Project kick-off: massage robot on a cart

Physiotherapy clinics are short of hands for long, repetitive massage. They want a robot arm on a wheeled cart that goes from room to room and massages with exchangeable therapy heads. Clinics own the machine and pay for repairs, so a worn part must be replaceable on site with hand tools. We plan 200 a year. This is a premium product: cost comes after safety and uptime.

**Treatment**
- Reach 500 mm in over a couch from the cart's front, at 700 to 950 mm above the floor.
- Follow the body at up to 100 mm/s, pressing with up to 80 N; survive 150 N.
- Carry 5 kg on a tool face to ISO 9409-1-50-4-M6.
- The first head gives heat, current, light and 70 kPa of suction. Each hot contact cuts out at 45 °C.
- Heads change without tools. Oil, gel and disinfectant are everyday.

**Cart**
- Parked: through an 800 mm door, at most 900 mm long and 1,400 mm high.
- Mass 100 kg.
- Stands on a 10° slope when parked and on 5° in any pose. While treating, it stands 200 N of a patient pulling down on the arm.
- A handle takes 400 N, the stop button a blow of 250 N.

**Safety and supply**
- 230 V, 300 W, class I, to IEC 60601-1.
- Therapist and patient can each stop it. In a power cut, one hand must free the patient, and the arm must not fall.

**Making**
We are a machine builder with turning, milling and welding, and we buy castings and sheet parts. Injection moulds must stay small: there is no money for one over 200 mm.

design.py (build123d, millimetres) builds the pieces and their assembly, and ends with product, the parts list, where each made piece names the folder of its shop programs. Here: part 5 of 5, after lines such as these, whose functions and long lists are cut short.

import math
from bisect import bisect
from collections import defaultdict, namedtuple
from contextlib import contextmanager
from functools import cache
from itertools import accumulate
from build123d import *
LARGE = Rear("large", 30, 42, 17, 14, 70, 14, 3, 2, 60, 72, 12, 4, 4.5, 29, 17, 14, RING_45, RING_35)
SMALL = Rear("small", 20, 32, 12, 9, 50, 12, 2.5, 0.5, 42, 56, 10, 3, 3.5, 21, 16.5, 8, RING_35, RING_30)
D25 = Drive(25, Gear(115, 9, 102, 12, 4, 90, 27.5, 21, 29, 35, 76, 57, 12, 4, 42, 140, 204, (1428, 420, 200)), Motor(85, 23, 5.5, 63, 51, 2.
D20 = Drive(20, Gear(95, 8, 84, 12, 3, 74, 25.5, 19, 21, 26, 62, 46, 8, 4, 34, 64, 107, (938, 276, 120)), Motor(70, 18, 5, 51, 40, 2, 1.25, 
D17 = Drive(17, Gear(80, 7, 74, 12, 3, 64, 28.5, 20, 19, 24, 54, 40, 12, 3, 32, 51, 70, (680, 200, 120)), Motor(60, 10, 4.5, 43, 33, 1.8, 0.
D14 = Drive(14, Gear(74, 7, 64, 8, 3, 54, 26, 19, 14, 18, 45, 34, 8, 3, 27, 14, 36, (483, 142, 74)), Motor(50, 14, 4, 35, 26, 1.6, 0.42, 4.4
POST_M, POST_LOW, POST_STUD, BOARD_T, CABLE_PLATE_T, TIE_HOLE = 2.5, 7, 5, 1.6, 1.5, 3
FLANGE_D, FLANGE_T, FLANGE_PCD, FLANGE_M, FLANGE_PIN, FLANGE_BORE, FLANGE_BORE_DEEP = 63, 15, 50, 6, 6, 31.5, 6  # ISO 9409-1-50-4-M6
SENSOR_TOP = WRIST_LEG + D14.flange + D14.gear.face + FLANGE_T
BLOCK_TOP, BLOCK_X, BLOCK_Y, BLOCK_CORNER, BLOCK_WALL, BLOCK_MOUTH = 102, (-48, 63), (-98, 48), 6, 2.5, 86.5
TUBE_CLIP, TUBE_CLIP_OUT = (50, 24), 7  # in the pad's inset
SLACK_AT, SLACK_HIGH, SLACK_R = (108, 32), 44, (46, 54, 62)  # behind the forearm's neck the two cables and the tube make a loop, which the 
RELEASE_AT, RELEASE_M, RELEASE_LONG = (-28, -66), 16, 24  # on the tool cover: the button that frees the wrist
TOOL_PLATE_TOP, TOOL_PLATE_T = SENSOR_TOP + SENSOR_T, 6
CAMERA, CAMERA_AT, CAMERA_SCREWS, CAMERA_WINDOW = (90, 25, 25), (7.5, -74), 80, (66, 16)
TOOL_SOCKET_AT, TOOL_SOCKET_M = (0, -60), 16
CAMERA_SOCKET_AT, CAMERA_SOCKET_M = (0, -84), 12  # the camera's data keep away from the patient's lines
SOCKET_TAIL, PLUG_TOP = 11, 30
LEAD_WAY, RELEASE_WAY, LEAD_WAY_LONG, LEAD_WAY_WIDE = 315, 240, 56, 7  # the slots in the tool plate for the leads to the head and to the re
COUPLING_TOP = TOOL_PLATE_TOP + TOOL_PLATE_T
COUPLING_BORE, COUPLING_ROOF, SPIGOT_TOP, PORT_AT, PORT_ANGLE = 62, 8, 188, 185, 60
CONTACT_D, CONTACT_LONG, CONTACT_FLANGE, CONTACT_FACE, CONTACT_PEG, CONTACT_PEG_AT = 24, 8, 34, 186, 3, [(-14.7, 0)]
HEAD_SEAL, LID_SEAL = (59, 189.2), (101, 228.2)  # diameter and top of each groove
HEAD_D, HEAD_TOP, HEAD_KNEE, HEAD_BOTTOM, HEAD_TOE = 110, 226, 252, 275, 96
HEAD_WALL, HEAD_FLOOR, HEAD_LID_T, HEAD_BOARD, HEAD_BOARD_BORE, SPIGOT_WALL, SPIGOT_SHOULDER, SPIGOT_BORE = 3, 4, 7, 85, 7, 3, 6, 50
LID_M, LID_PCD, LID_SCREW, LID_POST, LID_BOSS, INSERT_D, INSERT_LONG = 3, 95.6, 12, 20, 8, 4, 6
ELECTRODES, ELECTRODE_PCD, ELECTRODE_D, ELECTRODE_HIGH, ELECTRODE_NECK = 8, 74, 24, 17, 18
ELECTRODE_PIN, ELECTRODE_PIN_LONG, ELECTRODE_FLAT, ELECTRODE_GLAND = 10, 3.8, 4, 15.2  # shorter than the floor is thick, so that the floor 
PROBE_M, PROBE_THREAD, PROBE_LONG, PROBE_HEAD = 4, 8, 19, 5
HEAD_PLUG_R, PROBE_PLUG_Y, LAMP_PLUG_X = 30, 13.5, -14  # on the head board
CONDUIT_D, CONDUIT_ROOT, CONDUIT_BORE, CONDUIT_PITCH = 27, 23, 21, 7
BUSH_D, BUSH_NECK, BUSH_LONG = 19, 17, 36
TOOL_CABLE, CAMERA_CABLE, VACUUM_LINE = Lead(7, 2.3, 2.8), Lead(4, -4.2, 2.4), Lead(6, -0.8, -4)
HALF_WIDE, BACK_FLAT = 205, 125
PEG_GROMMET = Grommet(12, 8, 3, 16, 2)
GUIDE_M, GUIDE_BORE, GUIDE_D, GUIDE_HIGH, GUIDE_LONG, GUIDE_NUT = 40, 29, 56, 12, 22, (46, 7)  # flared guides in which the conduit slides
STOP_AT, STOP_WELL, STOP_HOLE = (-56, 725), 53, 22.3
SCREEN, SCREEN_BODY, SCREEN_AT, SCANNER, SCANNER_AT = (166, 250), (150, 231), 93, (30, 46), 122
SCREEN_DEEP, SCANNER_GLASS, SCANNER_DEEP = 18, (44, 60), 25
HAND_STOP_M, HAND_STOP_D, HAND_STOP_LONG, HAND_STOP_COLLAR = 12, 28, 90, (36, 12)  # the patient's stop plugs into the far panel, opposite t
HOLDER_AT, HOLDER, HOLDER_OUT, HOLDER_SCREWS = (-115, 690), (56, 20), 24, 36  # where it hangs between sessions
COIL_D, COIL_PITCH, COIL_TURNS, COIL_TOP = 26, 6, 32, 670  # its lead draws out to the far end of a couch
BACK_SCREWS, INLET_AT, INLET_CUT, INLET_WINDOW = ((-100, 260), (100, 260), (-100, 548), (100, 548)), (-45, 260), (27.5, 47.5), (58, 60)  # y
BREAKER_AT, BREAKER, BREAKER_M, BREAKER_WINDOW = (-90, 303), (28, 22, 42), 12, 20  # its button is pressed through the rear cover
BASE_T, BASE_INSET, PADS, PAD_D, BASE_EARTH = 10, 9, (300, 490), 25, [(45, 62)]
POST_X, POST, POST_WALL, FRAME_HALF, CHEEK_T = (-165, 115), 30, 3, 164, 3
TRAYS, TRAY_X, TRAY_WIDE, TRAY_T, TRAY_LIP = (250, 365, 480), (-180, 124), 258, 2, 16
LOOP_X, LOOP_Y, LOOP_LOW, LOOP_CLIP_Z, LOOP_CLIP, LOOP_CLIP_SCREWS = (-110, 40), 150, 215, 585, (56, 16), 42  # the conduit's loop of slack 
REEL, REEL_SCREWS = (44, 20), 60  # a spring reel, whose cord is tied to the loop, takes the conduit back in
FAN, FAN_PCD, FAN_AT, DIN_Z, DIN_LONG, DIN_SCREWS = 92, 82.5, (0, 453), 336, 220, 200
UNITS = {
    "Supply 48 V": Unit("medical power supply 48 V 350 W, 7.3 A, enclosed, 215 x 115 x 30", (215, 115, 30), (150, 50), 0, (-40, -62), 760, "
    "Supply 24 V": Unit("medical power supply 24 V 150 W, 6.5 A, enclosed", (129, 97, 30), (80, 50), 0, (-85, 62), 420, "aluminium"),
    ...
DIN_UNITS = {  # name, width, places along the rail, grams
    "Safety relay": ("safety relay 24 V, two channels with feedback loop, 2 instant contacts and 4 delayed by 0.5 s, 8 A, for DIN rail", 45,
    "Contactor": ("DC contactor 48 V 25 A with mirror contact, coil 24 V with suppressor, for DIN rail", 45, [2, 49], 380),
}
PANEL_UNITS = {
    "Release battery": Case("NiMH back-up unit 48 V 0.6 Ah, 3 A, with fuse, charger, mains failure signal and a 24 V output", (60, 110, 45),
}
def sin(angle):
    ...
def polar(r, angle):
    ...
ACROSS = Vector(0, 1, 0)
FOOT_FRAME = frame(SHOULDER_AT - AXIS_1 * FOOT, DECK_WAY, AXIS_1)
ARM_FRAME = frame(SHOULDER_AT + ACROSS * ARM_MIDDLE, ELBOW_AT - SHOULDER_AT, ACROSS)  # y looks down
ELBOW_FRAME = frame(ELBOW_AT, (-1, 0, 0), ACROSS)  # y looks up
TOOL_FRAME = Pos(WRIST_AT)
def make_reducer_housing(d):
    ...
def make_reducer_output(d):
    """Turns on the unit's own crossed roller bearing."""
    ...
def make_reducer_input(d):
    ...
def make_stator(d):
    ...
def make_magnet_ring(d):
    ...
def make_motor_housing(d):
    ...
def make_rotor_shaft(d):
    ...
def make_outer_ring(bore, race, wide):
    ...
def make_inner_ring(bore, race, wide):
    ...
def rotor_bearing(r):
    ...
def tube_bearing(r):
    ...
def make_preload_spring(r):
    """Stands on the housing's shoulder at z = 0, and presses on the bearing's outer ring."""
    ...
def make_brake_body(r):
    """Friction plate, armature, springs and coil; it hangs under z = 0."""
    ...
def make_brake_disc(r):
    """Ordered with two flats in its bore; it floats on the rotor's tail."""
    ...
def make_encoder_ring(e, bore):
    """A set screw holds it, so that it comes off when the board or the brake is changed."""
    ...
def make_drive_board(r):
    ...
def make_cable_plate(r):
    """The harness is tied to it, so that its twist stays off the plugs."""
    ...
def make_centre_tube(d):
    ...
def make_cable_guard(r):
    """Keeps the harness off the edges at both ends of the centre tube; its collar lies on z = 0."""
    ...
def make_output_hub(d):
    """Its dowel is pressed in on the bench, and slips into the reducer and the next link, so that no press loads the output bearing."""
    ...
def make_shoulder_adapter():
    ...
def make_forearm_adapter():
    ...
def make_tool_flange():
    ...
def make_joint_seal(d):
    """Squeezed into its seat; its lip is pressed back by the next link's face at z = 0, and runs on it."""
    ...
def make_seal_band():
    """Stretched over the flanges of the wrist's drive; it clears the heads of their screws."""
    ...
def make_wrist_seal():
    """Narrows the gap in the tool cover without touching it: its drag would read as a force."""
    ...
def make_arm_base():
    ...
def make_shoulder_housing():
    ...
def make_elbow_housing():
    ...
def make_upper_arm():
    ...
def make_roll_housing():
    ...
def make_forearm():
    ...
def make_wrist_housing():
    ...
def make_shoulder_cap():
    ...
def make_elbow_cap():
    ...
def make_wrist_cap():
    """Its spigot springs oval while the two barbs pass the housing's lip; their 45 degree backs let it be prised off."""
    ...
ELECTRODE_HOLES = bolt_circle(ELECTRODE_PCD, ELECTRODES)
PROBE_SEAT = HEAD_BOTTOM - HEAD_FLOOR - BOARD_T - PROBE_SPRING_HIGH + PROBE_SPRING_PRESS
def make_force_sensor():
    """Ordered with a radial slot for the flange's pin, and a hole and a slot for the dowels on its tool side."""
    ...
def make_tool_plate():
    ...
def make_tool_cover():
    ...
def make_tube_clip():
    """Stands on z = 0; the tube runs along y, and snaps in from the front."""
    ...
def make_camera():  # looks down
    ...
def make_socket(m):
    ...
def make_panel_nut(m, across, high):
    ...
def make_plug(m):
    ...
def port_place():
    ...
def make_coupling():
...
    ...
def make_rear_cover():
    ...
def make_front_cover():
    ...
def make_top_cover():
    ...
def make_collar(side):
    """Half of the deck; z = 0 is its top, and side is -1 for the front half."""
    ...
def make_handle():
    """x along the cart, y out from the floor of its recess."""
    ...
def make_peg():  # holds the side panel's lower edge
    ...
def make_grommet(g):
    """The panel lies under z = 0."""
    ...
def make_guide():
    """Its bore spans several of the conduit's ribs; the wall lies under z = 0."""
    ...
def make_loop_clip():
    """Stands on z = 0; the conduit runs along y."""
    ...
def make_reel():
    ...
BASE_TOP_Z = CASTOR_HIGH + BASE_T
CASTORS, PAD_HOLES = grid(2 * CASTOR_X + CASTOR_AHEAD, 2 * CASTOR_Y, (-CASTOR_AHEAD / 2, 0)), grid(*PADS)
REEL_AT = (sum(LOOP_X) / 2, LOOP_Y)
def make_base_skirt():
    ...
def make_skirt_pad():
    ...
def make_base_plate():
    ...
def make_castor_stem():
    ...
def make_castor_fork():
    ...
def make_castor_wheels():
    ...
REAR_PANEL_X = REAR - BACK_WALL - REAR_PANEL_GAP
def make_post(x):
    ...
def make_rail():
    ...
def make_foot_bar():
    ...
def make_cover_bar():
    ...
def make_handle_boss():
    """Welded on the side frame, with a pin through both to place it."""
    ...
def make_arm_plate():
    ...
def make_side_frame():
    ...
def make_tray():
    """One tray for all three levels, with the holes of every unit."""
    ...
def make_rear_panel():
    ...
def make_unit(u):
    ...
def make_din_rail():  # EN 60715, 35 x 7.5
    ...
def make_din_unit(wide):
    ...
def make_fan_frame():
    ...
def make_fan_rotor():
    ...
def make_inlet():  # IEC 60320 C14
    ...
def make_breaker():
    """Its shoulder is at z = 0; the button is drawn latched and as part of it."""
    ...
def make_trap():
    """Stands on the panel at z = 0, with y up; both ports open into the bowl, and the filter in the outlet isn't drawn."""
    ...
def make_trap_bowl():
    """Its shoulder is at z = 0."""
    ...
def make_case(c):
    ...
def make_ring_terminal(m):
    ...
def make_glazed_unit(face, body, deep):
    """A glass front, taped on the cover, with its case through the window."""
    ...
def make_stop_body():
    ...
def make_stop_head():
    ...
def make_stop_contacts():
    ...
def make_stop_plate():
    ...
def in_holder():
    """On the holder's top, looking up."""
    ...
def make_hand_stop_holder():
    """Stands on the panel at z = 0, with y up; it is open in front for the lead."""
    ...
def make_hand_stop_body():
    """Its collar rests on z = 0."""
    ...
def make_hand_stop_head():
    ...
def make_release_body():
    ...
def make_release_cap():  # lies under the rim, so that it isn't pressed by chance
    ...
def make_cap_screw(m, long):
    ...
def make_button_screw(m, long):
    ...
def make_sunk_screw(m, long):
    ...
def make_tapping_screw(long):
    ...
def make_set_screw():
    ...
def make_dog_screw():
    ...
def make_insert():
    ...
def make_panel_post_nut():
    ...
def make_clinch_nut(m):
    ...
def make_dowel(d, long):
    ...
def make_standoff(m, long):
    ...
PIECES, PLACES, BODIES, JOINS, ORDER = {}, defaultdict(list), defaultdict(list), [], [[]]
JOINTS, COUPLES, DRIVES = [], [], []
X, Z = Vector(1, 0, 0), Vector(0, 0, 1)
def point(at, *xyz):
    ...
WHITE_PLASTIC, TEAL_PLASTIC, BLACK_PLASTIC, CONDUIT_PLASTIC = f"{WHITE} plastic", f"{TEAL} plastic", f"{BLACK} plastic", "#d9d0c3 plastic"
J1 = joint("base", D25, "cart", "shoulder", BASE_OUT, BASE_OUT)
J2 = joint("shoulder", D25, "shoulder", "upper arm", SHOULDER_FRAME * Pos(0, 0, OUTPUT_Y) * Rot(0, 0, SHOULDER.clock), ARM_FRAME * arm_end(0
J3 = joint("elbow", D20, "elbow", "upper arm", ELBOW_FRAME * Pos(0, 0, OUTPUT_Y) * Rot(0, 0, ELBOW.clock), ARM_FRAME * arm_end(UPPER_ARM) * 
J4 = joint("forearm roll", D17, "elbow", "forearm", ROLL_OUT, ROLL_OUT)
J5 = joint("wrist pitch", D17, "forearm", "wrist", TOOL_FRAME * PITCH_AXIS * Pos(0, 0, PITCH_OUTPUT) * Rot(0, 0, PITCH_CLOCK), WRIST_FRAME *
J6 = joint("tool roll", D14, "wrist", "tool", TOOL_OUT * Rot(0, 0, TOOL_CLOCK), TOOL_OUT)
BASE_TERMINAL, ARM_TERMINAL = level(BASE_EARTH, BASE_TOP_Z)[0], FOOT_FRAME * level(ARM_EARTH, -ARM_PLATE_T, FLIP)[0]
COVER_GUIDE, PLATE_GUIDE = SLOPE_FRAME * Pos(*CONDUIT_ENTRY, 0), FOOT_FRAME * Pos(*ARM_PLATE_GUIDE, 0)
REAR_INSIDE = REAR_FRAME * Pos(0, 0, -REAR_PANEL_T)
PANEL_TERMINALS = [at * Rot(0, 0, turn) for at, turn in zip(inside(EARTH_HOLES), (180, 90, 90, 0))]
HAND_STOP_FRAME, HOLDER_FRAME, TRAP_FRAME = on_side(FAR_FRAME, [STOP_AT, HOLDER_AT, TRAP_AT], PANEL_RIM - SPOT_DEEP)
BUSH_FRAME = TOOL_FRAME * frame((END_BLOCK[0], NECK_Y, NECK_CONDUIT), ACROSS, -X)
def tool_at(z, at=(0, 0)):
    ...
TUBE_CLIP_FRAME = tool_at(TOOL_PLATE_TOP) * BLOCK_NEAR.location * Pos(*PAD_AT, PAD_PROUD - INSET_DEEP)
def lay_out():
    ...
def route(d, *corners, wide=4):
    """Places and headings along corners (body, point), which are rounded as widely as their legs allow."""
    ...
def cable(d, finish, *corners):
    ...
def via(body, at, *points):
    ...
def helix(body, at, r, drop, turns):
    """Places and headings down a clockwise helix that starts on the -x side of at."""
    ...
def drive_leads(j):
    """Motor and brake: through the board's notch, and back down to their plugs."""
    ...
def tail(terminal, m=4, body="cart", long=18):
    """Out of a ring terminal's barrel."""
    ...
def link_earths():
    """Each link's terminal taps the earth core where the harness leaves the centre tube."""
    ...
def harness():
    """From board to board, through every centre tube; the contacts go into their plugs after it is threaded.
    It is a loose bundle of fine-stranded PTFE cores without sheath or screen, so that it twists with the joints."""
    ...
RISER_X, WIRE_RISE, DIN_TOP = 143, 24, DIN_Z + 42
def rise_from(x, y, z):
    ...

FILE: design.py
def unit_top(name, dx, dy, copy=0):
    """A terminal on top of a unit, and the lead's first leg."""
    if name in DIN_UNITS:
        return rise_from(REAR_PANEL_X - 36 + dx, DIN_UNITS[name][2][copy] + dy, DIN_TOP)
    if name in PANEL_UNITS:
        c = PANEL_UNITS[name]
        return rise_from(REAR_PANEL_X - 24 + dx, c.at[0] + dy, c.at[1] + c.size[1] / 2)
    u = UNITS[name]
    return rise_from(u.at[0] + dx, u.at[1] + dy, TRAYS[u.tray] + TRAY_T + u.size[2])


def wire(d, finish, a, b):
    """Between two terminals; from one level to another it runs behind the trays."""
    ends = [a[-1][1], b[-1][1]]
    riser = [("cart", Vector(RISER_X, p.Y, p.Z)) for p in ends] if abs(ends[0].Z - ends[1].Z) > WIRE_RISE else []
    return cable(d, finish, *a, *riser, *b[::-1])


def cabinet_wiring():
    mains, power, signal, stopping, cart = "#6b4a2b plastic", "#b3261e plastic", "#8a8d91 plastic", "#d8b21c plastic", Location()
    back, (y, z), (from_inlet, to_base, to_arm, to_supplies) = REAR_PANEL_X - 24, INLET_AT, PANEL_TERMINALS
    fan = [via("cart", cart, (back - 3, y, FAN_AT[1] + 30), (back - 30, y, FAN_AT[1] + 30)) for y in (-40, -37)]
    stop = via("cart", NEAR_FRAME * Pos(*STOP_AT, 0), (0, 0, -41), (0, 0, -70)) + via("cart", FOOT_FRAME, (130, -70, 40), (130, -70, -60))
    hand_stop = via("cart", HAND_STOP_FRAME, (0, 0, -SOCKET_TAIL), (0, 0, -70)) + via("cart", FOOT_FRAME, (130, 70, 40), (130, 70, -60))
    breaker = [via("cart", REAR_INSIDE * Pos(*BREAKER_AT, -BREAKER[2]), (dy, dz, 0), (dy, dz, -16)) for dy, dz in ((0, -6), (-8, 4), (0, 4), (8, 4))]
    screen = via("cart", SCREEN_FRAME, (-30, -30, -SCREEN_DEEP), (-30, -30, -60)) + via("cart", cart, (175, -30, 740), (175, -70, 620))
    scanner = via("cart", SCANNER_FRAME, (0, 0, -SCANNER_DEEP), (0, 0, -70)) + via("cart", cart, (170, 0, 770), (170, -80, 630))
    return [
        cable(4, mains, *via("cart", cart, (back, y, z), (back - 36, y, z)), *breaker[0][::-1]),
        cable(2.5, EARTH_GREEN, *via("cart", cart, (back, y + 6, z - 14), (back - 16, y + 6, z - 14), (back - 16, -12, z - 10)), *tail(from_inlet)[::-1]),
        cable(2.5, EARTH_GREEN, *tail(to_base), *via("cart", cart, (back - 4, BASE_EARTH[0][1], 216), (100, BASE_EARTH[0][1], 214)), *tail(BASE_TERMINAL, long=12)[::-1]),
        cable(2.5, EARTH_GREEN, *tail(to_arm), *via("cart", cart, (165, 110, 226), (165, 110, 700)), *tail(ARM_TERMINAL)[::-1]),
        cable(2.5, EARTH_GREEN, *tail(to_supplies), *via("cart", cart, (back - 14, 60, 280), (RISER_X, 50, 282), (110, 50, 306)), *unit_top("Supply 12 V", 42, -12)[::-1]),
        wire(2.5, EARTH_GREEN, unit_top("Supply 12 V", 36, -18), unit_top("Supply 48 V", 98, -6)),
        wire(2.5, EARTH_GREEN, unit_top("Supply 12 V", 36, -6), unit_top("Supply 24 V", 55, -34)),
        wire(4, mains, breaker[1], unit_top("Supply 48 V", 98, -20)),
        wire(4, mains, breaker[2], unit_top("Supply 24 V", 55, -44)),
        wire(4, mains, breaker[3], unit_top("Supply 12 V", 42, -30)),
        wire(4, power, unit_top("Supply 48 V", 98, 45), unit_top("Contactor", 0, -14)),
        wire(4, power, unit_top("Contactor", 0, 14), unit_top("Contactor", 0, -4, 1)),
        wire(4, power, unit_top("Contactor", 0, 14, 1), unit_top("Arm controller", 52, 28)),
        wire(3, stopping, unit_top("Supply 48 V", 98, 30), unit_top("Safety relay", 10, -7)),
        wire(3, stopping, unit_top("Safety relay", -22, 0), unit_top("Arm controller", 52, -25)),
        wire(3, power, unit_top("Supply 24 V", 55, -20), unit_top("Safety relay", 0, -5)),
        wire(3, power, unit_top("Safety relay", 0, 5), unit_top("Contactor", -12, 0)),
        wire(3, power, unit_top("Safety relay", 10, 7), unit_top("Contactor", 10, 0, 1)),
        wire(3, power, unit_top("Safety relay", -12, 0), unit_top("Therapy generator", 42, 50)),
        wire(3, power, unit_top("Supply 24 V", 55, 20), unit_top("Arm controller", 52, -70)),
        wire(2, power, unit_top("Supply 24 V", 55, 36), fan[0]),
        wire(2, "black plastic", unit_top("Supply 24 V", 55, 42), fan[1]),
        wire(3, power, unit_top("Supply 24 V", 55, 6), unit_top("Release battery", -10, -15)),
        wire(2, "black plastic", unit_top("Release battery", -10, 0), unit_top("Arm controller", 52, -85)),
        wire(3, power, unit_top("Release battery", -10, 15), unit_top("Arm controller", 52, -55)),
        wire(3, power, unit_top("Release battery", 5, 22), unit_top("Contactor", 10, -14)),
        wire(3, power, unit_top("Supply 12 V", 42, 30), unit_top("Computer", 120, 95)),
        wire(3, power, unit_top("Therapy generator", 42, 20), unit_top("Vacuum pump", 42, -15)),
        wire(3, signal, unit_top("Therapy generator", 42, 35), unit_top("Vacuum pump", 42, -24)),
        wire(3, signal, unit_top("Arm controller", 52, -40), unit_top("Safety relay", -12, -7)),
        wire(4, signal, unit_top("Computer", 120, 20), unit_top("Arm controller", 52, 10)),
        wire(4, signal, unit_top("Computer", 120, -95), unit_top("Therapy generator", 42, -55)),
        wire(4, signal, screen, unit_top("Computer", 120, -70)),
        wire(3, signal, scanner, unit_top("Computer", 120, -80)),
        wire(4, stopping, stop, unit_top("Safety relay", 12, 0)),
        wire(4, stopping, hand_stop, unit_top("Safety relay", -12, 7)),
        cable(VACUUM_LINE.d, VACUUM_TUBE, *from_trap(0, 90, 46), *[(body, p + Z * 24 * k) for k, (body, p) in enumerate(unit_top("Vacuum pump", 31, 5))][::-1]),
    ]


def from_trap(port, deep, rise):
    """In through the far panel and its frame's window, and up."""
    x, y = trap_holes()[1][port]
    return via("cart", TRAP_FRAME, (x, y, 0), (x, y, -deep), (x, y + rise, -deep))


def hand_stop_lead():
    d, switch, top = 4, HOLDER_FRAME * in_holder(), Pos(STOP_AT[0], HALF_WIDE + HOLDER_OUT, COIL_TOP)
    low = COIL_TOP - COIL_PITCH * COIL_TURNS - 40 - switch.position.Z
    first = route(d, *via("cart", HAND_STOP_FRAME, (0, 0, PLUG_TOP), (0, 0, PLUG_TOP + 16), (0, -20, PLUG_TOP + 16)))
    last = route(d, *via("cart", switch, (-20, 0, low), (0, 0, low), (0, 0, -HAND_STOP_LONG)))
    return {"d": d, "finish": "#d8b21c plastic", "through": [*first, *helix("cart", top, COIL_D / 2, COIL_PITCH * COIL_TURNS, COIL_TURNS), *last]}


VACUUM_TUBE, EARTH_GREEN = "#5b7391 plastic", "#7fb52f plastic"
RUNS = (("upper arm", ARM_FRAME, ARM_RUN, 1), ("elbow", ELBOW_FRAME, ELBOW_RUN, -1), ("forearm", TOOL_FRAME, NECK_RUN, -1))
LOOP_END = Vector(LOOP_X[0], LOOP_Y, LOOP_CLIP_Z + LOOP_CLIP[1] / 2 + 2)


def along_run(body, at, points, way):
    """Places and headings through a length of conduit, toward the tool."""
    line = run_path(points).moved(at)
    return [[body, line @ u, (line % u) * way] for u in [k / 10 for k in range(11)][::way]]


def cabinet_loop():
    """From the clip, down round the loop, and up through both guides. The arm can draw 500 of it out, until the cord's tie meets the lower guide."""
    loop = [LOOP_END, *((x, LOOP_Y, LOOP_LOW) for x in LOOP_X), (LOOP_X[1], LOOP_Y, TRAYS[-1])]
    guides = via("cart", PLATE_GUIDE, (0, 0, -100), (0, 0, 40)) + via("cart", COVER_GUIDE, (0, 0, -50), (0, 0, GUIDE_HIGH))
    return route(CONDUIT_ROOT + 2, *via("cart", Location(), *loop), *guides, wide=3)


def beside(lead, through):
    """A lead's own places in the conduit."""
    return [[body, p + ACROSS * lead.across + ACROSS.cross(way).normalized() * lead.aside, way] for body, p, way in through]


def out_of_bush(lead, reach):
    return via("forearm", BUSH_FRAME, *((lead.across, -lead.aside, z) for z in (-4, BUSH_LONG, reach)))


def tool_lines():
    """The conduit's smooth lengths, which bend with the joints, and the two cables and the vacuum tube in it."""
    spans, cart = [cabinet_loop(), *(along_run(*run) for run in RUNS)], Location()
    sleeves = [{"d": CONDUIT_ROOT + 2, "finish": CONDUIT_PLASTIC, "through": [*(a if a is spans[0] else a[-1:]), b[0]]} for a, b in zip(spans, spans[1:])]
    plug, camera_plug, port = tool_at(BLOCK_TOP, TOOL_SOCKET_AT), tool_at(BLOCK_TOP, CAMERA_SOCKET_AT), TOOL_FRAME * port_place()[0]
    clip = via("tool", TUBE_CLIP_FRAME, *((0, y, TUBE_CLIP_OUT) for y in (60, TUBE_CLIP[1] / 2, -TUBE_CLIP[1] / 2, -48)))
    ends = (  # in the cabinet, how far it runs out of the bush, and on the tool
        (TOOL_CABLE, "#45474f rubber", unit_top("Therapy generator", 42, -20)[:1] + via("cart", cart, (90, -68, 600)), 71, via("tool", plug, (44, 24, 62), (0, 0, 52), (0, 0, PLUG_TOP))),
        (CAMERA_CABLE, "#45474f rubber", unit_top("Computer", 120, -60) + via("cart", cart, (RISER_X, -60, 446), (RISER_X, -50, 610)), 77, via("tool", camera_plug, (44, 34, 60), (0, 0, 52), (0, 0, PLUG_TOP))),
        (VACUUM_LINE, VACUUM_TUBE, from_trap(1, 97, 58) + via("cart", cart, (-40, 95, 618)), 78,
         via("tool", TOOL_FRAME, (56, -68, -58)) + clip + via("tool", TOOL_FRAME, (98, -30, -216)) + via("tool", port, (0, 0, 56), (0, 0, 15), (0, 0, 3))),
    )
    lines = []
    for (lead, finish, start, reach, end), r in zip(ends, SLACK_R):
        inside_conduit = beside(lead, [p for span in spans for p in span])
        mouth, slack = inside_conduit[0][1], helix("forearm", TOOL_FRAME * Pos(*SLACK_AT, SLACK_HIGH / 2), r, SLACK_HIGH, 0.75)
        to_slack = route(lead.d, *out_of_bush(lead, reach), *via("forearm", TOOL_FRAME, (SLACK_AT[0] - r - 8, -20, 46 + lead.aside)), wide=12)
        lines.append({"d": lead.d, "finish": finish, "through": [*route(lead.d, *start, ("cart", mouth + Z * 30), ("cart", mouth))[:-1], *inside_conduit, *to_slack, *slack, *route(lead.d, *end, wide=12)]})
    cord = cable(1.5, "black plastic", *via("cart", Pos(*REEL_AT, 0), (0, 0, BASE_TOP_Z + REEL[0] + 1), (0, 0, LOOP_LOW - CONDUIT_ROOT / 2)))
    return [*sleeves, *lines, cord]


def tool_wiring():
    """In the block and in the head."""
    (slot, release), board, pads = (polar(LEAD_WAY_LONG - 2, way) for way in (LEAD_WAY, RELEASE_WAY)), HEAD_FLOOR + BOARD_T - HEAD_BOTTOM, -SPIGOT_TOP - CONTACT_LONG
    probes = [(x, y, math.copysign(PROBE_PLUG_Y, sin(360 * (k + 0.5) / ELECTRODES))) for k, (x, y) in enumerate(ELECTRODE_HOLES)]
    return [
        cable(3, "black rubber", *via("tool", tool_at(BLOCK_TOP, CAMERA_SOCKET_AT), (0, 0, -SOCKET_TAIL)), *via("tool", tool_at(TOOL_PLATE_TOP - CAMERA[2], CAMERA_AT), (-7, -6, 0))),
        cable(4, "black rubber", *via("tool", tool_at(BLOCK_TOP, TOOL_SOCKET_AT), (0, 0, -SOCKET_TAIL), (0, 0, -24)), *via("tool", TOOL_FRAME, (*slot, -135), (*slot, 3 - COUPLING_TOP), (0, 0, 3 - COUPLING_TOP))),
        cable(2, "#d8b21c plastic", *via("tool", tool_at(BLOCK_TOP, RELEASE_AT), (0, 0, -RELEASE_LONG), (0, 0, -RELEASE_LONG - 9)),
              *via("tool", TOOL_FRAME, (*release, -135), (*release, 2 - COUPLING_TOP), (*polar(3, RELEASE_WAY), 2 - COUPLING_TOP), (*polar(3, RELEASE_WAY), -SENSOR_TOP - 12))),
        cable(3, "black rubber", *via("tool", TOOL_FRAME, (0, 0, pads), (0, 0, pads - 14), (LAMP_PLUG_X, 0, board + 36), (LAMP_PLUG_X, 0, board))),
        *(cable(2.5, "#b3261e plastic", *via("tool", TOOL_FRAME * Rot(0, 0, 90 * k + 180 / ELECTRODES), (9, 0, pads), (9, 0, pads - 18), (HEAD_PLUG_R, 0, board + 28), (HEAD_PLUG_R, 0, board))) for k in range(4)),
        *(cable(1.5, "black plastic", *via("tool", TOOL_FRAME, (x, y, PROBE_HEAD - PROBE_SEAT), (x, y, board + 18), (x / 8, to, board + 18), (x / 8, to, board))) for x, y, to in probes),
    ]


def copies(name, piece):
    return [at * piece for at in PLACES[name]]


if __name__ == "__main__":
    lay_out()
    assembly = Compound(children=[
        *copies("Base plate", make_base_plate()),  # Base plate
        *copies("Earth terminal", make_ring_terminal(4)),  # Earth terminal
        *copies("Conduit reel", make_reel()),  # Conduit reel
        *copies("Castor stem", make_castor_stem()),  # Castor stem
        *copies("Castor fork", make_castor_fork()),  # Castor fork
        *copies("Castor wheels", make_castor_wheels()),  # Castor wheels
        *copies("Base skirt", make_base_skirt()),  # Base skirt
        *copies("Skirt pad", make_skirt_pad()),  # Skirt pad
        *copies("Arm plate", make_arm_plate()),  # Arm plate
        *copies("Front post", make_post(POST_X[0])),  # Front post
        *copies("Foot bar", make_foot_bar()),  # Foot bar
        *copies("Rail", make_rail()),  # Rail
        *copies("Rear post", make_post(POST_X[1])),  # Rear post
        *copies("Side frame", make_side_frame()),  # Side frame
        *copies("Cover bar", make_cover_bar()),  # Cover bar
        *copies("Handle boss", make_handle_boss()),  # Handle boss
        *copies("Panel post nut", make_panel_post_nut()),  # Panel post nut
        *copies("Guide nut", make_panel_nut(GUIDE_M, *GUIDE_NUT)),  # Guide nut
        *copies("Conduit clip", make_loop_clip()),  # Conduit clip
        *copies("Arm base", make_arm_base()),  # Arm base
        *copies("Reducer case 25", make_reducer_housing(D25)),  # Reducer case 25
        *copies("Reducer output 25", make_reducer_output(D25)),  # Reducer output 25
        *copies("Reducer input 25", make_reducer_input(D25)),  # Reducer input 25
        *copies("Rotor shaft 25", make_rotor_shaft(D25)),  # Rotor shaft 25
        *copies("Magnet ring 25", make_magnet_ring(D25)),  # Magnet ring 25
        *copies("Motor housing 25", make_motor_housing(D25)),  # Motor housing 25
        *copies("Large bearing outer ring", make_outer_ring(*rotor_bearing(LARGE))),  # Large bearing outer ring
        *copies("Large bearing inner ring", make_inner_ring(*rotor_bearing(LARGE))),  # Large bearing inner ring
        *copies("Large tube bearing outer ring", make_outer_ring(*tube_bearing(LARGE))),  # Large tube bearing outer ring
        *copies("Large tube bearing inner ring", make_inner_ring(*tube_bearing(LARGE))),  # Large tube bearing inner ring
        *copies("Large preload spring", make_preload_spring(LARGE)),  # Large preload spring
        *copies("Stator 25", make_stator(D25)),  # Stator 25
        *copies("Large brake", make_brake_body(LARGE)),  # Large brake
        *copies("Large brake disc", make_brake_disc(LARGE)),  # Large brake disc
        *copies("Large motor ring", make_encoder_ring(LARGE.motor_ring, LARGE.journal - 1)),  # Large motor ring
        *copies("Output hub 25", make_output_hub(D25)),  # Output hub 25
        *copies("Centre tube 25", make_centre_tube(D25)),  # Centre tube 25
        *copies("Large cable guard", make_cable_guard(LARGE)),  # Large cable guard
        *copies("Large drive board", make_drive_board(LARGE)),  # Large drive board
        *copies("Large output ring", make_encoder_ring(LARGE.output_ring, LARGE.tube)),  # Large output ring
        *copies("Large cable plate", make_cable_plate(LARGE)),  # Large cable plate
        *copies("Small earth terminal", make_ring_terminal(POST_M)),  # Small earth terminal
        *copies("Joint seal 25", make_joint_seal(D25)),  # Joint seal 25
        *copies("Shoulder adapter", make_shoulder_adapter()),  # Shoulder adapter
        *copies("Shoulder housing", make_shoulder_housing()),  # Shoulder housing
        *copies("Tray", make_tray()),  # Tray
        *copies("Supply 48 V", make_unit(UNITS["Supply 48 V"])),  # Supply 48 V
        *copies("Supply 24 V", make_unit(UNITS["Supply 24 V"])),  # Supply 24 V
        *copies("Supply 12 V", make_unit(UNITS["Supply 12 V"])),  # Supply 12 V
        *copies("Computer", make_unit(UNITS["Computer"])),  # Computer
        *copies("Arm controller", make_unit(UNITS["Arm controller"])),  # Arm controller
        *copies("Therapy generator", make_unit(UNITS["Therapy generator"])),  # Therapy generator
        *copies("Vacuum pump", make_unit(UNITS["Vacuum pump"])),  # Vacuum pump
        *copies("Rear panel", make_rear_panel()),  # Rear panel
        *copies("Clinch nut 4", make_clinch_nut(4)),  # Clinch nut 4
        *copies("Clinch nut 3", make_clinch_nut(3)),  # Clinch nut 3
        *copies("Fan frame", make_fan_frame()),  # Fan frame
        *copies("Fan rotor", make_fan_rotor()),  # Fan rotor
        *copies("DIN rail", make_din_rail()),  # DIN rail
        *copies("Breaker", make_breaker()),  # Breaker

        *copies("Safety relay", make_din_unit(DIN_UNITS["Safety relay"][1])),  # Safety relay
        *copies("Contactor", make_din_unit(DIN_UNITS["Contactor"][1])),  # Contactor
        *copies("Release battery", make_case(PANEL_UNITS["Release battery"])),  # Release battery
        *copies("Mains inlet", make_inlet()),  # Mains inlet
        *copies("Rear cover", make_rear_cover()),  # Rear cover
        *copies("Front cover", make_front_cover()),  # Front cover
        *copies("Collar front", make_collar(-1)),  # Collar front
        *copies("Top cover", make_top_cover()),  # Top cover
        *copies("Collar rear", make_collar(1)),  # Collar rear
        *copies("Deck grommet", make_guide()),  # Deck grommet
        *copies("Touchscreen", make_glazed_unit(SCREEN, SCREEN_BODY, SCREEN_DEEP)),  # Touchscreen
        *copies("Scanner", make_glazed_unit(SCANNER_GLASS, SCANNER, SCANNER_DEEP)),  # Scanner
        *copies("Grommet", make_grommet(PEG_GROMMET)),  # Grommet
        *copies("Near panel", make_near_panel()),  # Near panel
        *copies("Peg", make_peg()),  # Peg
        *copies("Stop plate", make_stop_plate()),  # Stop plate
        *copies("Stop body", make_stop_body()),  # Stop body
        *copies("Stop head", make_stop_head()),  # Stop head
        *copies("Stop nut", make_panel_nut(22, 28, 5)),  # Stop nut
        *copies("Stop contacts", make_stop_contacts()),  # Stop contacts
        *copies("Handle", make_handle()),  # Handle
        *copies("Far panel", make_far_panel()),  # Far panel
        *copies("Hand stop socket", make_socket(HAND_STOP_M)),  # Hand stop socket
        *copies("Hand stop plug", make_plug(HAND_STOP_M)),  # Hand stop plug
        *copies("Hand stop holder", make_hand_stop_holder()),  # Hand stop holder
        *copies("Hand stop body", make_hand_stop_body()),  # Hand stop body
        *copies("Hand stop head", make_hand_stop_head()),  # Hand stop head
        *copies("Vacuum trap", make_trap()),  # Vacuum trap
        *copies("Trap bowl", make_trap_bowl()),  # Trap bowl
        *copies("Upper arm", make_upper_arm()),  # Upper arm
        *copies("Lower band near", make_arm_band(0, -1)),  # Lower band near
        *copies("Upper band near", make_arm_band(1, -1)),  # Upper band near
        *copies("Arm conduit", make_arm_conduit()),  # Arm conduit
        *copies("Lower band far", make_arm_band(0, 1)),  # Lower band far
        *copies("Upper band far", make_arm_band(1, 1)),  # Upper band far
        *copies("Elbow housing", make_elbow_housing()),  # Elbow housing
        *copies("Reducer case 20", make_reducer_housing(D20)),  # Reducer case 20
        *copies("Reducer output 20", make_reducer_output(D20)),  # Reducer output 20
        *copies("Reducer input 20", make_reducer_input(D20)),  # Reducer input 20
        *copies("Rotor shaft 20", make_rotor_shaft(D20)),  # Rotor shaft 20
        *copies("Magnet ring 20", make_magnet_ring(D20)),  # Magnet ring 20
        *copies("Motor housing 20", make_motor_housing(D20)),  # Motor housing 20
        *copies("Stator 20", make_stator(D20)),  # Stator 20
        *copies("Output hub 20", make_output_hub(D20)),  # Output hub 20
        *copies("Centre tube 20", make_centre_tube(D20)),  # Centre tube 20
        *copies("Joint seal 20", make_joint_seal(D20)),  # Joint seal 20
        *copies("Roll housing", make_roll_housing()),  # Roll housing
        *copies("Reducer case 17", make_reducer_housing(D17)),  # Reducer case 17
        *copies("Reducer output 17", make_reducer_output(D17)),  # Reducer output 17
        *copies("Reducer input 17", make_reducer_input(D17)),  # Reducer input 17
        *copies("Rotor shaft 17", make_rotor_shaft(D17)),  # Rotor shaft 17
        *copies("Magnet ring 17", make_magnet_ring(D17)),  # Magnet ring 17
        *copies("Motor housing 17", make_motor_housing(D17)),  # Motor housing 17
        *copies("Small bearing outer ring", make_outer_ring(*rotor_bearing(SMALL))),  # Small bearing outer ring
        *copies("Small bearing inner ring", make_inner_ring(*rotor_bearing(SMALL))),  # Small bearing inner ring
        *copies("Small tube bearing outer ring", make_outer_ring(*tube_bearing(SMALL))),  # Small tube bearing outer ring
        *copies("Small tube bearing inner ring", make_inner_ring(*tube_bearing(SMALL))),  # Small tube bearing inner ring
        *copies("Small preload spring", make_preload_spring(SMALL)),  # Small preload spring
        *copies("Stator 17", make_stator(D17)),  # Stator 17
        *copies("Small brake", make_brake_body(SMALL)),  # Small brake
        *copies("Small brake disc", make_brake_disc(SMALL)),  # Small brake disc
        *copies("Small motor ring", make_encoder_ring(SMALL.motor_ring, SMALL.journal - 1)),  # Small motor ring
        *copies("Output hub 17", make_output_hub(D17)),  # Output hub 17
        *copies("Centre tube 17", make_centre_tube(D17)),  # Centre tube 17
        *copies("Small cable guard", make_cable_guard(SMALL)),  # Small cable guard
        *copies("Small drive board", make_drive_board(SMALL)),  # Small drive board
        *copies("Small output ring", make_encoder_ring(SMALL.output_ring, SMALL.tube)),  # Small output ring
        *copies("Small cable plate", make_cable_plate(SMALL)),  # Small cable plate
        *copies("Joint seal 17", make_joint_seal(D17)),  # Joint seal 17
        *copies("Forearm adapter", make_forearm_adapter()),  # Forearm adapter
        *copies("Elbow band near", make_elbow_band(-1)),  # Elbow band near
        *copies("Elbow conduit", make_elbow_conduit()),  # Elbow conduit
        *copies("Elbow band far", make_elbow_band(1)),  # Elbow band far
        *copies("Forearm", make_forearm()),  # Forearm
        *copies("Reducer case 14", make_reducer_housing(D14)),  # Reducer case 14
        *copies("Reducer output 14", make_reducer_output(D14)),  # Reducer output 14
        *copies("Reducer input 14", make_reducer_input(D14)),  # Reducer input 14
        *copies("Rotor shaft 14", make_rotor_shaft(D14)),  # Rotor shaft 14
        *copies("Magnet ring 14", make_magnet_ring(D14)),  # Magnet ring 14
        *copies("Motor housing 14", make_motor_housing(D14)),  # Motor housing 14
        *copies("Stator 14", make_stator(D14)),  # Stator 14
        *copies("Output hub 14", make_output_hub(D14)),  # Output hub 14
        *copies("Centre tube 14", make_centre_tube(D14)),  # Centre tube 14
        *copies("Seal band", make_seal_band()),  # Seal band
        *copies("End block near", make_end_block(-1)),  # End block near
        *copies("Cable bush", make_cable_bush()),  # Cable bush
        *copies("Forearm conduit", make_forearm_conduit()),  # Forearm conduit
        *copies("End block far", make_end_block(1)),  # End block far
        *copies("Wrist housing", make_wrist_housing()),  # Wrist housing
        *copies("Wrist seal", make_wrist_seal()),  # Wrist seal
        *copies("Tool flange", make_tool_flange()),  # Tool flange
        *copies("Force sensor", make_force_sensor()),  # Force sensor
        *copies("Tool plate", make_tool_plate()),  # Tool plate
        *copies("Camera", make_camera()),  # Camera
        *copies("Tool cover", make_tool_cover()),  # Tool cover
        *copies("Tube clip", make_tube_clip()),  # Tube clip
        *copies("Release body", make_release_body()),  # Release body
        *copies("Release cap", make_release_cap()),  # Release cap
        *copies("Tool socket", make_socket(TOOL_SOCKET_M)),  # Tool socket
        *copies("Camera socket", make_socket(CAMERA_SOCKET_M)),  # Camera socket
        *copies("Socket nut", make_panel_nut(TOOL_SOCKET_M, 19, 3)),  # Socket nut
        *copies("Small socket nut", make_panel_nut(CAMERA_SOCKET_M, 15, 3)),  # Small socket nut
        *copies("Tool plug", make_plug(TOOL_SOCKET_M)),  # Tool plug
        *copies("Camera plug", make_plug(CAMERA_SOCKET_M)),  # Camera plug
        *copies("Coupling", make_coupling()),  # Coupling
        *copies("Contact pins", make_contact_block(CONTACT_FACE - COUPLING_TOP - COUPLING_ROOF)),  # Contact pins
        *copies("Vacuum fitting", make_push_in_fitting()),  # Vacuum fitting
        *copies("Pipe seal", make_pipe_seal()),  # Pipe seal
        *copies("Bonded seal", make_bonded_seal(FLANGE_M)),  # Bonded seal
        *copies("Small bonded seal", make_bonded_seal(LID_M)),  # Small bonded seal
        *copies("Head shell", make_head_shell()),  # Head shell
        *copies("Lens", make_lens()),  # Lens
        *copies("Cup filter", make_cup_filter()),  # Cup filter
        *copies("Electrode", make_electrode()),  # Electrode
        *copies("Electrode seal", make_o_ring(ELECTRODE_PIN)),  # Electrode seal
        *copies("Electrode probe", make_probe()),  # Electrode probe
        *copies("Probe spring", make_probe_spring()),  # Probe spring
        *copies("Insert", make_insert()),  # Insert
        *copies("Head board", make_head_board()),  # Head board
        *copies("Head spigot", make_head_spigot()),  # Head spigot
        *copies("Air pipe", make_air_pipe()),  # Air pipe
        *copies("Contact pads", make_contact_block(SPIGOT_TOP - CONTACT_FACE)),  # Contact pads
        *copies("Head seal", make_o_ring(HEAD_SEAL[0])),  # Head seal
        *copies("Lid seal", make_o_ring(LID_SEAL[0])),  # Lid seal
        *copies("Ball plunger", make_plunger()),  # Ball plunger
        *copies("Lock body", make_lock_body()),  # Lock body
        *copies("Lock pin", make_lock_pin()),  # Lock pin
        *copies("Shoulder cap", make_shoulder_cap()),  # Shoulder cap
        *copies("Elbow cap", make_elbow_cap()),  # Elbow cap
        *copies("Wrist cap", make_wrist_cap()),  # Wrist cap
        *copies("Button screw 3x12", make_button_screw(3, 12)),  # Button screw 3x12
        *copies("Button screw 4x8", make_button_screw(4, 8)),  # Button screw 4x8
        *copies("Button screw 4x10", make_button_screw(4, 10)),  # Button screw 4x10
        *copies("Button screw 5x12", make_button_screw(5, 12)),  # Button screw 5x12
        *copies("Cap screw 2.5x6", make_cap_screw(2.5, 6)),  # Cap screw 2.5x6
        *copies("Cap screw 2.5x18", make_cap_screw(2.5, 18)),  # Cap screw 2.5x18
        *copies("Cap screw 3x10", make_cap_screw(3, 10)),  # Cap screw 3x10
        *copies("Cap screw 3x12", make_cap_screw(3, 12)),  # Cap screw 3x12
        *copies("Cap screw 3x14", make_cap_screw(3, 14)),  # Cap screw 3x14
        *copies("Cap screw 3x20", make_cap_screw(3, 20)),  # Cap screw 3x20
        *copies("Cap screw 4x6", make_cap_screw(4, 6)),  # Cap screw 4x6
        *copies("Cap screw 4x8", make_cap_screw(4, 8)),  # Cap screw 4x8
        *copies("Cap screw 4x10", make_cap_screw(4, 10)),  # Cap screw 4x10
        *copies("Cap screw 4x16", make_cap_screw(4, 16)),  # Cap screw 4x16
        *copies("Cap screw 4x25", make_cap_screw(4, 25)),  # Cap screw 4x25
        *copies("Cap screw 4x30", make_cap_screw(4, 30)),  # Cap screw 4x30
        *copies("Cap screw 6x20", make_cap_screw(6, 20)),  # Cap screw 6x20
        *copies("Cap screw 6x25", make_cap_screw(6, 25)),  # Cap screw 6x25
        *copies("Cap screw 6x30", make_cap_screw(6, 30)),  # Cap screw 6x30
        *copies("Cap screw 8x20", make_cap_screw(8, 20)),  # Cap screw 8x20
        *copies("Cap screw 8x25", make_cap_screw(8, 25)),  # Cap screw 8x25
        *copies("Dowel 3x10", make_dowel(3, 10)),  # Dowel 3x10
        *copies("Dowel 3x12", make_dowel(3, 12)),  # Dowel 3x12
        *copies("Dowel 4x16", make_dowel(4, 16)),  # Dowel 4x16
        *copies("Dowel 4x20", make_dowel(4, 20)),  # Dowel 4x20
        *copies("Dowel 6x10", make_dowel(6, 10)),  # Dowel 6x10
        *copies("Dowel 6x20", make_dowel(6, 20)),  # Dowel 6x20
        *copies("Set screw 3x4", make_set_screw()),  # Set screw 3x4
        *copies("Dog screw", make_dog_screw()),  # Dog screw
        *copies("Standoff 2.5x7", make_standoff(2.5, 7)),  # Standoff 2.5x7
        *copies("Standoff 2.5x10", make_standoff(2.5, 10)),  # Standoff 2.5x10
        *copies("Standoff 2.5x12", make_standoff(2.5, 12)),  # Standoff 2.5x12
        *copies("Standoff 3x20", make_standoff(3, 20)),  # Standoff 3x20
        *copies("Standoff 4x10", make_standoff(4, 10)),  # Standoff 4x10
        *copies("Standoff 4x62", make_standoff(4, 62)),  # Standoff 4x62
        *copies("Standoff 5x35", make_standoff(5, 35)),  # Standoff 5x35
        *copies("Sunk screw 3x8", make_sunk_screw(3, 8)),  # Sunk screw 3x8
        *copies("Sunk screw 4x10", make_sunk_screw(4, 10)),  # Sunk screw 4x10
        *copies("Sunk screw 5x16", make_sunk_screw(5, 16)),  # Sunk screw 5x16
        *copies("Tapping screw 3.5x13", make_tapping_screw(13)),  # Tapping screw 3.5x13
        *copies("Tapping screw 3.5x16", make_tapping_screw(16)),  # Tapping screw 3.5x16
        *copies("Tapping screw 3.5x19", make_tapping_screw(19)),  # Tapping screw 3.5x19
    ])

    # Rails, from the inlet (230 V, 300 VA, fused) and its breaker. All three supplies are medical ones, and earthed.
    #   48 V 7.3 A: supply, two contactors in series, arm controller, then the harness (two cores of 0.34 mm2 and two pins for each
    #     pole) to the six drive boards and the force sensor. A bridge draws from it only what its motor's power asks, not the motor's
    #     current: at a massage's speeds the arm takes under 150 W, and the controller lowers the speed where a move would pass 7.3 A,
    #     or 90 W while the head heats.
    #   SAFE, 48 V 0.7 A: supply, two delayed contacts of the safety relay, then a core of its own. It feeds the six brake coils and
    #     enables the six gate drivers, so that without it the brakes close and the torque goes off, whatever the processors do.
    #   FREE, 48 V 0.3 A: release battery, a core of the harness to the release button on the tool, and a core back to the boards.
    #     While the button is held it opens the brakes of axes 4 to 6, also without mains; shoulder and elbow stay held.
    #   24 V 6.5 A: safety relay, fan, the battery's charger and the controller's logic; through the relay's delayed contacts the
    #     contactors' coils, and through an instant one the therapy generator, which works pump and vent valve.
    #   12 V 4.2 A: computer, which feeds touchscreen, scanner and, by a cable of its own, the camera.
    # The harness also has the CAN pair, ended in the controller and in the force sensor, and an earth core with a terminal in every link.
    # Each drive board has a three-phase bridge for its motor (black lead; 14 A at most on the large board, 8 A on the small),
    # a switch for its brake (red lead), and the two chips that read its encoder rings.
    # The stop button's two contacts, in series with those of the patient's hand stop and its plug (yellow leads), hold the safety
    # relay, which the arm controller resets once both contactors' mirror contacts have closed. When it drops, heat and vacuum end at
    # once, and its other instant contact tells the controller, which halts the arm, lifts the head 20 off the body and closes the
    # brakes; after 0.5 s SAFE and the contactors open. If the mains fails, the battery carries 48 V and 24 V through the same stop.
    # The tool cable carries only the generator's isolated lines: eight electrodes, 24 V and return, HEAT, on which the head board sends
    # each electrode's temperature, and CUT_OUT, which it pulls low when any one reaches 45 C. The contact blocks' poles aren't drawn
    product = {
        "name": "Physiotherapy massage robot on a cart",
        "yearly": 200,
        "pieces": PIECES,
        "bodies": BODIES,
        "joins": JOINS,
        # Each range is the joint's own. The controller also keeps the arm off the cabinet and the conduit within its slack. At all times it keeps
        # the wrist within 750 of the shoulder, seen from above, where the cart stands 240 N pulling down on it (155 N at full reach)
        "joints": sorted(JOINTS, key=lambda j: [*BODIES].index(j["on"])),
        "couples": COUPLES,
        "drives": DRIVES,
        "tools": [{"on": "Head shell-1", "at": tool_at(HEAD_BOTTOM + ELECTRODE_HIGH).position, "payload_kg": 5}],  # of a load bolted to the flange; the coupling holds only a head
        "rolls": {"along": [1, 0, 0], "wheels": [[f"wheel {k}", f"Castor wheels-{k}"] for k in range(1, len(CASTORS) + 1)]},
        "cables": [*cabinet_wiring(), hand_stop_lead(), *harness(), *link_earths(), *(lead for j in (J1, J2, J3, J4, J5, J6) for lead in drive_leads(j)), *tool_lines(), *tool_wiring()],
        "order": ORDER[0],
        "show": [
            {"move": {"shoulder": -55, "elbow": 35, "wrist pitch": 20}, "seconds": 1.2},
            {"move": {"shoulder": -72, "elbow": 40, "wrist pitch": 32}, "seconds": 0.8},
            {"move": {"base": 20, "forearm roll": -12, "tool roll": 90}, "seconds": 1},
            {"move": {"base": -20, "forearm roll": 12, "tool roll": -90}, "seconds": 1.4},
            {"move": {"base": 0, "forearm roll": 0, "tool roll": 0, "shoulder": -88, "elbow": 68, "wrist pitch": 20}, "seconds": 1},
            {"move": {"shoulder": 0, "elbow": 0, "wrist pitch": 0}, "seconds": 1.4},
        ],
        "spec": {
            "grams": 100000, "volts": 230, "watts": 300, "mates": [["Tool flange-1", "PCD 50"]],
            "loads": [{"on": "Head shell-1", "newtons": 150, "way": [0, 0, 1]}, {"on": "Handle-1", "newtons": 400, "way": [1, 0, 0]}, {"on": "Stop body-1", "newtons": 250, "way": [0, 1, 0]}],
            # The vacuum: from the cup through filter, air pipe and coupling to the tube, and through the trap to the pump
            "flows": [
                {"of": "air", "in": tool_at(HEAD_BOTTOM + ELECTRODE_HIGH - 2).position, "out": point(TOOL_FRAME * port_place()[0], 0, 0, 12), "bore": 2},
                {"of": "air", "in": point(TRAP_FRAME, *trap_holes()[1][1], -8), "out": point(TRAP_FRAME, *trap_holes()[1][0], -8), "bore": 4},
            ],
        },
    }
